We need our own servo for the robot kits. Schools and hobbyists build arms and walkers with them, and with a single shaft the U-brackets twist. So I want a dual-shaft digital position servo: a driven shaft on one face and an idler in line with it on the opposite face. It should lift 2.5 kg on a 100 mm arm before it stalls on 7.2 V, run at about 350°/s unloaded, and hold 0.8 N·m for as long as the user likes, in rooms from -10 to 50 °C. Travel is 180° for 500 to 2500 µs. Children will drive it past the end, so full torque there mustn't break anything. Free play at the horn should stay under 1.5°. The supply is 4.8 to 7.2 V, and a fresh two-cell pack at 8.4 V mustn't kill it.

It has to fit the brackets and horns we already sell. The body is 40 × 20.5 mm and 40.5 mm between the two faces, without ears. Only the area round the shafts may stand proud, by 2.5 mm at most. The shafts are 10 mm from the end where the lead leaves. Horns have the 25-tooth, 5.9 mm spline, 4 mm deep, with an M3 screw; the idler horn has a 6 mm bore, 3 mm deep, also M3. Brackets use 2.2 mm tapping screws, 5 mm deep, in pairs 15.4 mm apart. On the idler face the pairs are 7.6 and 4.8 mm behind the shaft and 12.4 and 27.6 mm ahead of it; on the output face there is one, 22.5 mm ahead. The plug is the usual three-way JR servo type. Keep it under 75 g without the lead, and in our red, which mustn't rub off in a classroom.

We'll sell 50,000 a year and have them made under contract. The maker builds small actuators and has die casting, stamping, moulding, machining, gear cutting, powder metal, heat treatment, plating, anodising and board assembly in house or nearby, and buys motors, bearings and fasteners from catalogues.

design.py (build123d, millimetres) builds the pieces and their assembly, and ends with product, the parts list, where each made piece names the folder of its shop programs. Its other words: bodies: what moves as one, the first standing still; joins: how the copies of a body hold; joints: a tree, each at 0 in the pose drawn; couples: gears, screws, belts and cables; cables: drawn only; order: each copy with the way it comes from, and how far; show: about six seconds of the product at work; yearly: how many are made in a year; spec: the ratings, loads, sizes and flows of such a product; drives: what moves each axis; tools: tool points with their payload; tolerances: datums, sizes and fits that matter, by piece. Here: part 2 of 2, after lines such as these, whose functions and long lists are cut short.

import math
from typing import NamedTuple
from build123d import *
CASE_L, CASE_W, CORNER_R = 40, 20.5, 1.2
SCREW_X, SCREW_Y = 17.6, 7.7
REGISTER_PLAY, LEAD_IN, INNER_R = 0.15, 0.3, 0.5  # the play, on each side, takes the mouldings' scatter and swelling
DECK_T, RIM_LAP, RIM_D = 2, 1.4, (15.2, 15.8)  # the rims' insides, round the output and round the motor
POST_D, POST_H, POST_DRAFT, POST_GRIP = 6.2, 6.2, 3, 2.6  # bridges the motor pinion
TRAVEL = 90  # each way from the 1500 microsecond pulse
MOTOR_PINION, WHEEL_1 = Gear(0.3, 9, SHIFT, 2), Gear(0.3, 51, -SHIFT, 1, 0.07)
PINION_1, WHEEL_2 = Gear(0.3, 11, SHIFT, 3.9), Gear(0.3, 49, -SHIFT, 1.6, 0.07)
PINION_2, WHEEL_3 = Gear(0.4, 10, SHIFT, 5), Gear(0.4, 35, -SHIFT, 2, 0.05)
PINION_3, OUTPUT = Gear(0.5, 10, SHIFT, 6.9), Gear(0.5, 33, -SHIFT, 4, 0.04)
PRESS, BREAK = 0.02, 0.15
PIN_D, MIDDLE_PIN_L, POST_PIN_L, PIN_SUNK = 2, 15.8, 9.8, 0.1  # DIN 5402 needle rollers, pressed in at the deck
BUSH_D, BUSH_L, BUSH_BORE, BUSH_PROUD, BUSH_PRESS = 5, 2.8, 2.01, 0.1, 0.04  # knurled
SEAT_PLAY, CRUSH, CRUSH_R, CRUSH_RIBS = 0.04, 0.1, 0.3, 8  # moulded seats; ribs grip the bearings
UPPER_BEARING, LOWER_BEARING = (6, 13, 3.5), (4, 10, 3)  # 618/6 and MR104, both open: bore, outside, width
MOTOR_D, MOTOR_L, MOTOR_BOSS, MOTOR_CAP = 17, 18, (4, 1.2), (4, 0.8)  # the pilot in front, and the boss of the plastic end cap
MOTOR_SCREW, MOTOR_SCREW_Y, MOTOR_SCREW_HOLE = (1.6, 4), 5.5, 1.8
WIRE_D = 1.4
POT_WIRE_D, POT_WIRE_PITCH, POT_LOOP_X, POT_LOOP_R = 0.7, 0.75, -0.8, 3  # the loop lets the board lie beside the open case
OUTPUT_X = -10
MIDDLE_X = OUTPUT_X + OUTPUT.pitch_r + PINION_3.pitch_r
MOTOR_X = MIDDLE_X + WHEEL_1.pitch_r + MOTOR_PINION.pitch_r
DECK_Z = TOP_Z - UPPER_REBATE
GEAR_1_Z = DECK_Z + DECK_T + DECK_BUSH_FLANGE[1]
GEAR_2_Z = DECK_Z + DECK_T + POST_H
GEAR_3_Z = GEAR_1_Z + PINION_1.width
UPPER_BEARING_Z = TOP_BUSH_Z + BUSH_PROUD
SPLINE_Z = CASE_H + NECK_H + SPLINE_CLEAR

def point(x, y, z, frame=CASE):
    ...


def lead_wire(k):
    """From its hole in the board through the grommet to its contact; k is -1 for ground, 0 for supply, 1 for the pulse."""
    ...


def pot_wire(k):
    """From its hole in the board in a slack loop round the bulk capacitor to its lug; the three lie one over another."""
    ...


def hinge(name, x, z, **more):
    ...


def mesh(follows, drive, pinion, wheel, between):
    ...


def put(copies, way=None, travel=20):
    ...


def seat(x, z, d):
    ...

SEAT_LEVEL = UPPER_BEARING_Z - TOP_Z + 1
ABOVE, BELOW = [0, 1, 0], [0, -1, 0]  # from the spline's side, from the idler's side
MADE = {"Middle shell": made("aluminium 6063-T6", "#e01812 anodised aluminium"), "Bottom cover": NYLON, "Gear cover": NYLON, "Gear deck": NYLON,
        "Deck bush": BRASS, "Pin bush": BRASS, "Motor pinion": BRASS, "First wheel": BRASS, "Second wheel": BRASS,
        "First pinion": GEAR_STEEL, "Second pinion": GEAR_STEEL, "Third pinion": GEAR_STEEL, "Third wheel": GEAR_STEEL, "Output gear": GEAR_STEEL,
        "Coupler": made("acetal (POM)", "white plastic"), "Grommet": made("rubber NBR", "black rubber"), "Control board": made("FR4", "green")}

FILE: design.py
MOTOR = "carbon-brush DC motor 17 x 18, 7.2 V, 17000 rpm, stall 0.013 N m at 3.3 A, flatted shaft 1.5"
POT = "servo potentiometer 11 mm, 5k linear, 300 degrees, flatted shaft 3"
UPPER, LOWER = "open ball bearing 618/6, 6 x 13 x 3.5", "open ball bearing MR104, 4 x 10 x 3"
JR = "JR servo socket, 3 ways, 2.54 mm, 3 A lasting and 5 A for seconds, crimped on a 320 mm lead"

product = {
    "name": "Dual-shaft digital robot servo, 25 kg cm, 180 degrees",
    "yearly": 50000,
    "pieces": {
        **{name: {"folder": name.lower().replace(" ", "_"), **how} for name, how in MADE.items()},
        "Motor": {"bought": MOTOR, "material": "steel", "finish": "zinc steel", "grams": 18,
                  "threads": [{"male": False, "d": MOTOR_SCREW[0], "pitch": 0.35, "from": [0, y, 0], "to": [0, y, -3]} for y in (-MOTOR_SCREW_Y, MOTOR_SCREW_Y)]},
        "Motor shaft": {"bought": MOTOR, "material": "steel", "finish": "steel", "grams": 0.3},
        "Potentiometer": {"bought": POT, "material": "plastic", "finish": "dark green plastic", "grams": 1.2},
        "Potentiometer shaft": {"bought": POT, "material": "brass", "finish": "brass", "grams": 0.4},
        "Upper outer ring": {"bought": UPPER, "material": "bearing steel", "finish": "steel", "grams": 1.4},
        "Upper inner ring": {"bought": UPPER, "material": "bearing steel", "finish": "steel", "grams": 0.5},
        "Lower outer ring": {"bought": LOWER, "material": "bearing steel", "finish": "steel", "grams": 0.7},
        "Lower inner ring": {"bought": LOWER, "material": "bearing steel", "finish": "steel", "grams": 0.25},
        "Middle pin": {"bought": "needle roller 2 x 15.8 G2, DIN 5402", "material": "hardened bearing steel, 60 HRC", "finish": "ground steel", "grams": 0.39},
        "Post pin": {"bought": "needle roller 2 x 9.8 G2, DIN 5402", "material": "hardened bearing steel, 60 HRC", "finish": "ground steel", "grams": 0.24},
        "Case screw": {"bought": "TAPPING 2x32", "finish": "blackened steel"},
        "Motor screw": {"bought": "ISO7045 M1.6x4"},  # set with thread lock
        "Potentiometer screw": {"bought": "TAPPING 1.7x6"},
        "Socket": {"bought": JR, "material": "PBT", "finish": "black plastic", "grams": 0.25},
        "Socket contact": {"bought": JR, "material": "tinned brass", "finish": "tin", "grams": 0.08},
    },
    "bodies": {
        "case": ["Middle shell-1"],
        "output": ["Output gear-1", "Coupler-1", "Upper inner ring-1", "Lower inner ring-1", "Potentiometer shaft-1"],
        "third gear": ["Third pinion-1", "Third wheel-1"],
        "second gear": ["Second pinion-1", "Second wheel-1"],
        "first gear": ["First pinion-1", "First wheel-1"],
        "rotor": ["Motor shaft-1", "Motor pinion-1"],
    },
    # Every pressed bush, ring and wheel is also shut in along its axis; wheels, pinions and coupler drive by teeth or flats
    "joins": [
        ["Deck bush-1", "Gear deck-1", "press"], ["Pin bush-1", "Gear cover-1", "press"], ["Pin bush-2", "Gear cover-1", "press"],
        ["Middle pin-1", "Deck bush-1", "press"], ["Post pin-1", "Gear deck-1", "press"],
        ["Upper outer ring-1", "Gear cover-1", "press"], ["Lower outer ring-1", "Gear deck-1", "press"],
        ["Motor pinion-1", "Motor shaft-1", "press"], ["First pinion-1", "First wheel-1", "press"], ["Second pinion-1", "Second wheel-1", "press"],
        ["Third pinion-1", "Third wheel-1", "press"], ["Coupler-1", "Output gear-1", "press"],
        ["Motor-1", "Middle shell-1", "glue"], ["Control board-1", "Motor-1", "solder"],
    ],
    # The controller ends the travel; the lug meets its stops 10 degrees further each way
    "joints": [hinge("output", OUTPUT_X, UPPER_BEARING_Z, range=[-TRAVEL, TRAVEL]), hinge("third gear", MIDDLE_X, GEAR_3_Z),
               hinge("second gear", MOTOR_X, GEAR_2_Z), hinge("first gear", MIDDLE_X, GEAR_1_Z), hinge("rotor", MOTOR_X, DECK_Z)],
    "couples": [
        mesh("third gear", "output", PINION_3, OUTPUT, ["Third pinion-1", "Output gear-1"]),
        mesh("second gear", "third gear", PINION_2, WHEEL_3, ["Second pinion-1", "Third wheel-1"]),
        mesh("first gear", "second gear", PINION_1, WHEEL_2, ["First pinion-1", "Second wheel-1"]),
        mesh("rotor", "first gear", MOTOR_PINION, WHEEL_1, ["Motor pinion-1", "First wheel-1"]),
    ],
    # 0.013 N m x 292 gives the peak down to an efficiency of 0.65; fresh grease gives 0.76.
    "drives": [{"joint": "output", "by": ["Motor-1", "Motor shaft-1"], "rated": 0.8, "peak": 2.45, "speed": 350, "brake": False}],
    "tools": [{"on": "Output gear-1", "at": point(OUTPUT_X, 0, SPLINE_Z), "payload_kg": 2.5}],
    # Supply rail: 4.8 to 7.2 V from the host, 3.3 A at stall, by the red and brown wires (22 AWG) to J1.
    # Logic rail: 3.3 V, 10 mA, from regulator U2, for controller U1 and the potentiometer.
    # Motor: H-bridge Q1 to Q4; its tabs are soldered into the board. U1 measures the supply and caps the motor's mean voltage at 7.2 V.
    # Potentiometer: three wires to the board, its wiper on U1's converter.
    # Pulse: the orange wire to U1. There is no brake and no stop input; the host's stop cuts the supply.
    "cables": [
        *[{"d": WIRE_D, "finish": finish, "through": lead_wire(k)} for k, finish in ((-1, "#4a2320 plastic"), (0, "#cc1016 plastic"), (1, "#f58518 plastic"))],
        *[{"d": POT_WIRE_D, "finish": finish, "through": pot_wire(k)} for k, finish in ((-1, "black plastic"), (0, "white plastic"), (1, "red plastic"))],
    ],
    "order": [
        # After pressing, a 2.015 plug gauge must fall through each pinion
        {"group": "first gear", "steps": [put("First wheel-1"), put("First pinion-1", ABOVE)]},
        {"group": "second gear", "steps": [put("Second wheel-1"), put("Second pinion-1", ABOVE)]},
        {"group": "third gear", "steps": [put("Third pinion-1"), put("Third wheel-1", ABOVE)]},
        {"group": "motor", "steps": [put("Motor-1, Motor shaft-1"), put("Motor pinion-1", ABOVE)]},
        {"group": "cover", "steps": [put("Gear cover-1"), put("Pin bush-1, Pin bush-2", BELOW), put("Upper outer ring-1, Upper inner ring-1", BELOW)]},
        {"group": "deck", "steps": [
            put("Gear deck-1"), put("Deck bush-1, Post pin-1", ABOVE), put("Lower outer ring-1, Lower inner ring-1", ABOVE),
            put("@first gear", [0, 0, 1]), put("Middle pin-1", ABOVE), put("@motor", BELOW, 30), put("Motor screw-1, Motor screw-2", ABOVE),
            put("Output gear-1", ABOVE), put("Coupler-1", BELOW, 30),
            put("Potentiometer-1, Potentiometer shaft-1", BELOW, 30), put("Potentiometer screw-1, Potentiometer screw-2", BELOW)]},
        # The motor goes into its pocket wet with adhesive, and the gears go in greased
        put("Middle shell-1"), put("@deck", ABOVE, 30), put("@second gear", ABOVE), put("@third gear", ABOVE), put("@cover", ABOVE),
        put("Control board-1", BELOW), put("Grommet-1", BELOW), put("Bottom cover-1", BELOW),
        put("Case screw-1, Case screw-2, Case screw-3, Case screw-4", ABOVE, 40),
        # The socket comes crimped on the lead and hangs on it; the lead is bonded into the grommet and soldered before the board goes in
        put("Socket-1, Socket contact-1, Socket contact-2, Socket contact-3", [0, 0, 1]),
    ],
    "show": [{"move": {"output": TRAVEL}, "seconds": 1.2}, {"move": {"output": -TRAVEL}, "seconds": 2}, {"move": {"output": 0}, "seconds": 1.2},
             {"move": {"output": 45}, "seconds": 0.8}, {"move": {"output": 0}, "seconds": 0.8}],
    # The gears' centre distances: all seats are held to the middle bush's. They move by 0.04 at most. The free play lets them open by 0.06, swelling included; the backlash lets them close by 0.11, 0.11, 0.08 and 0.07
    "tolerances": {
        "Gear deck": {"datums": [[0, SCREW_Y, 0], [MIDDLE_X + BUSH_D / 2, 0, DECK_T / 2]],
                      "features": [seat(MOTOR_X, DECK_T + POST_H - 1, PIN_D - PRESS), seat(MOTOR_X, DECK_T / 2, MOTOR_BOSS[0] - PRESS),
                                   seat(MIDDLE_X, DECK_T / 2, BUSH_D - BUSH_PRESS), seat(OUTPUT_X, DECK_T / 2, LOWER_BEARING[1] + SEAT_PLAY)]},
        "Gear cover": {"datums": [[0, CASE_W / 2 - LEAD_IN, 0], [MIDDLE_X + BUSH_D / 2, 0, SEAT_LEVEL]],
                       "features": [seat(OUTPUT_X, SEAT_LEVEL, UPPER_BEARING[1] + SEAT_PLAY),
                                    *[seat(x, SEAT_LEVEL, BUSH_D - BUSH_PRESS) for x in (MIDDLE_X, MOTOR_X)]]},
    },
    "spec": {
        "grams": 68,
        "volts": 7.2,
        "celsius": [-10, 50],
        "loads": [{"joint": "output", "newton_metres": 2.45}],
    },
}
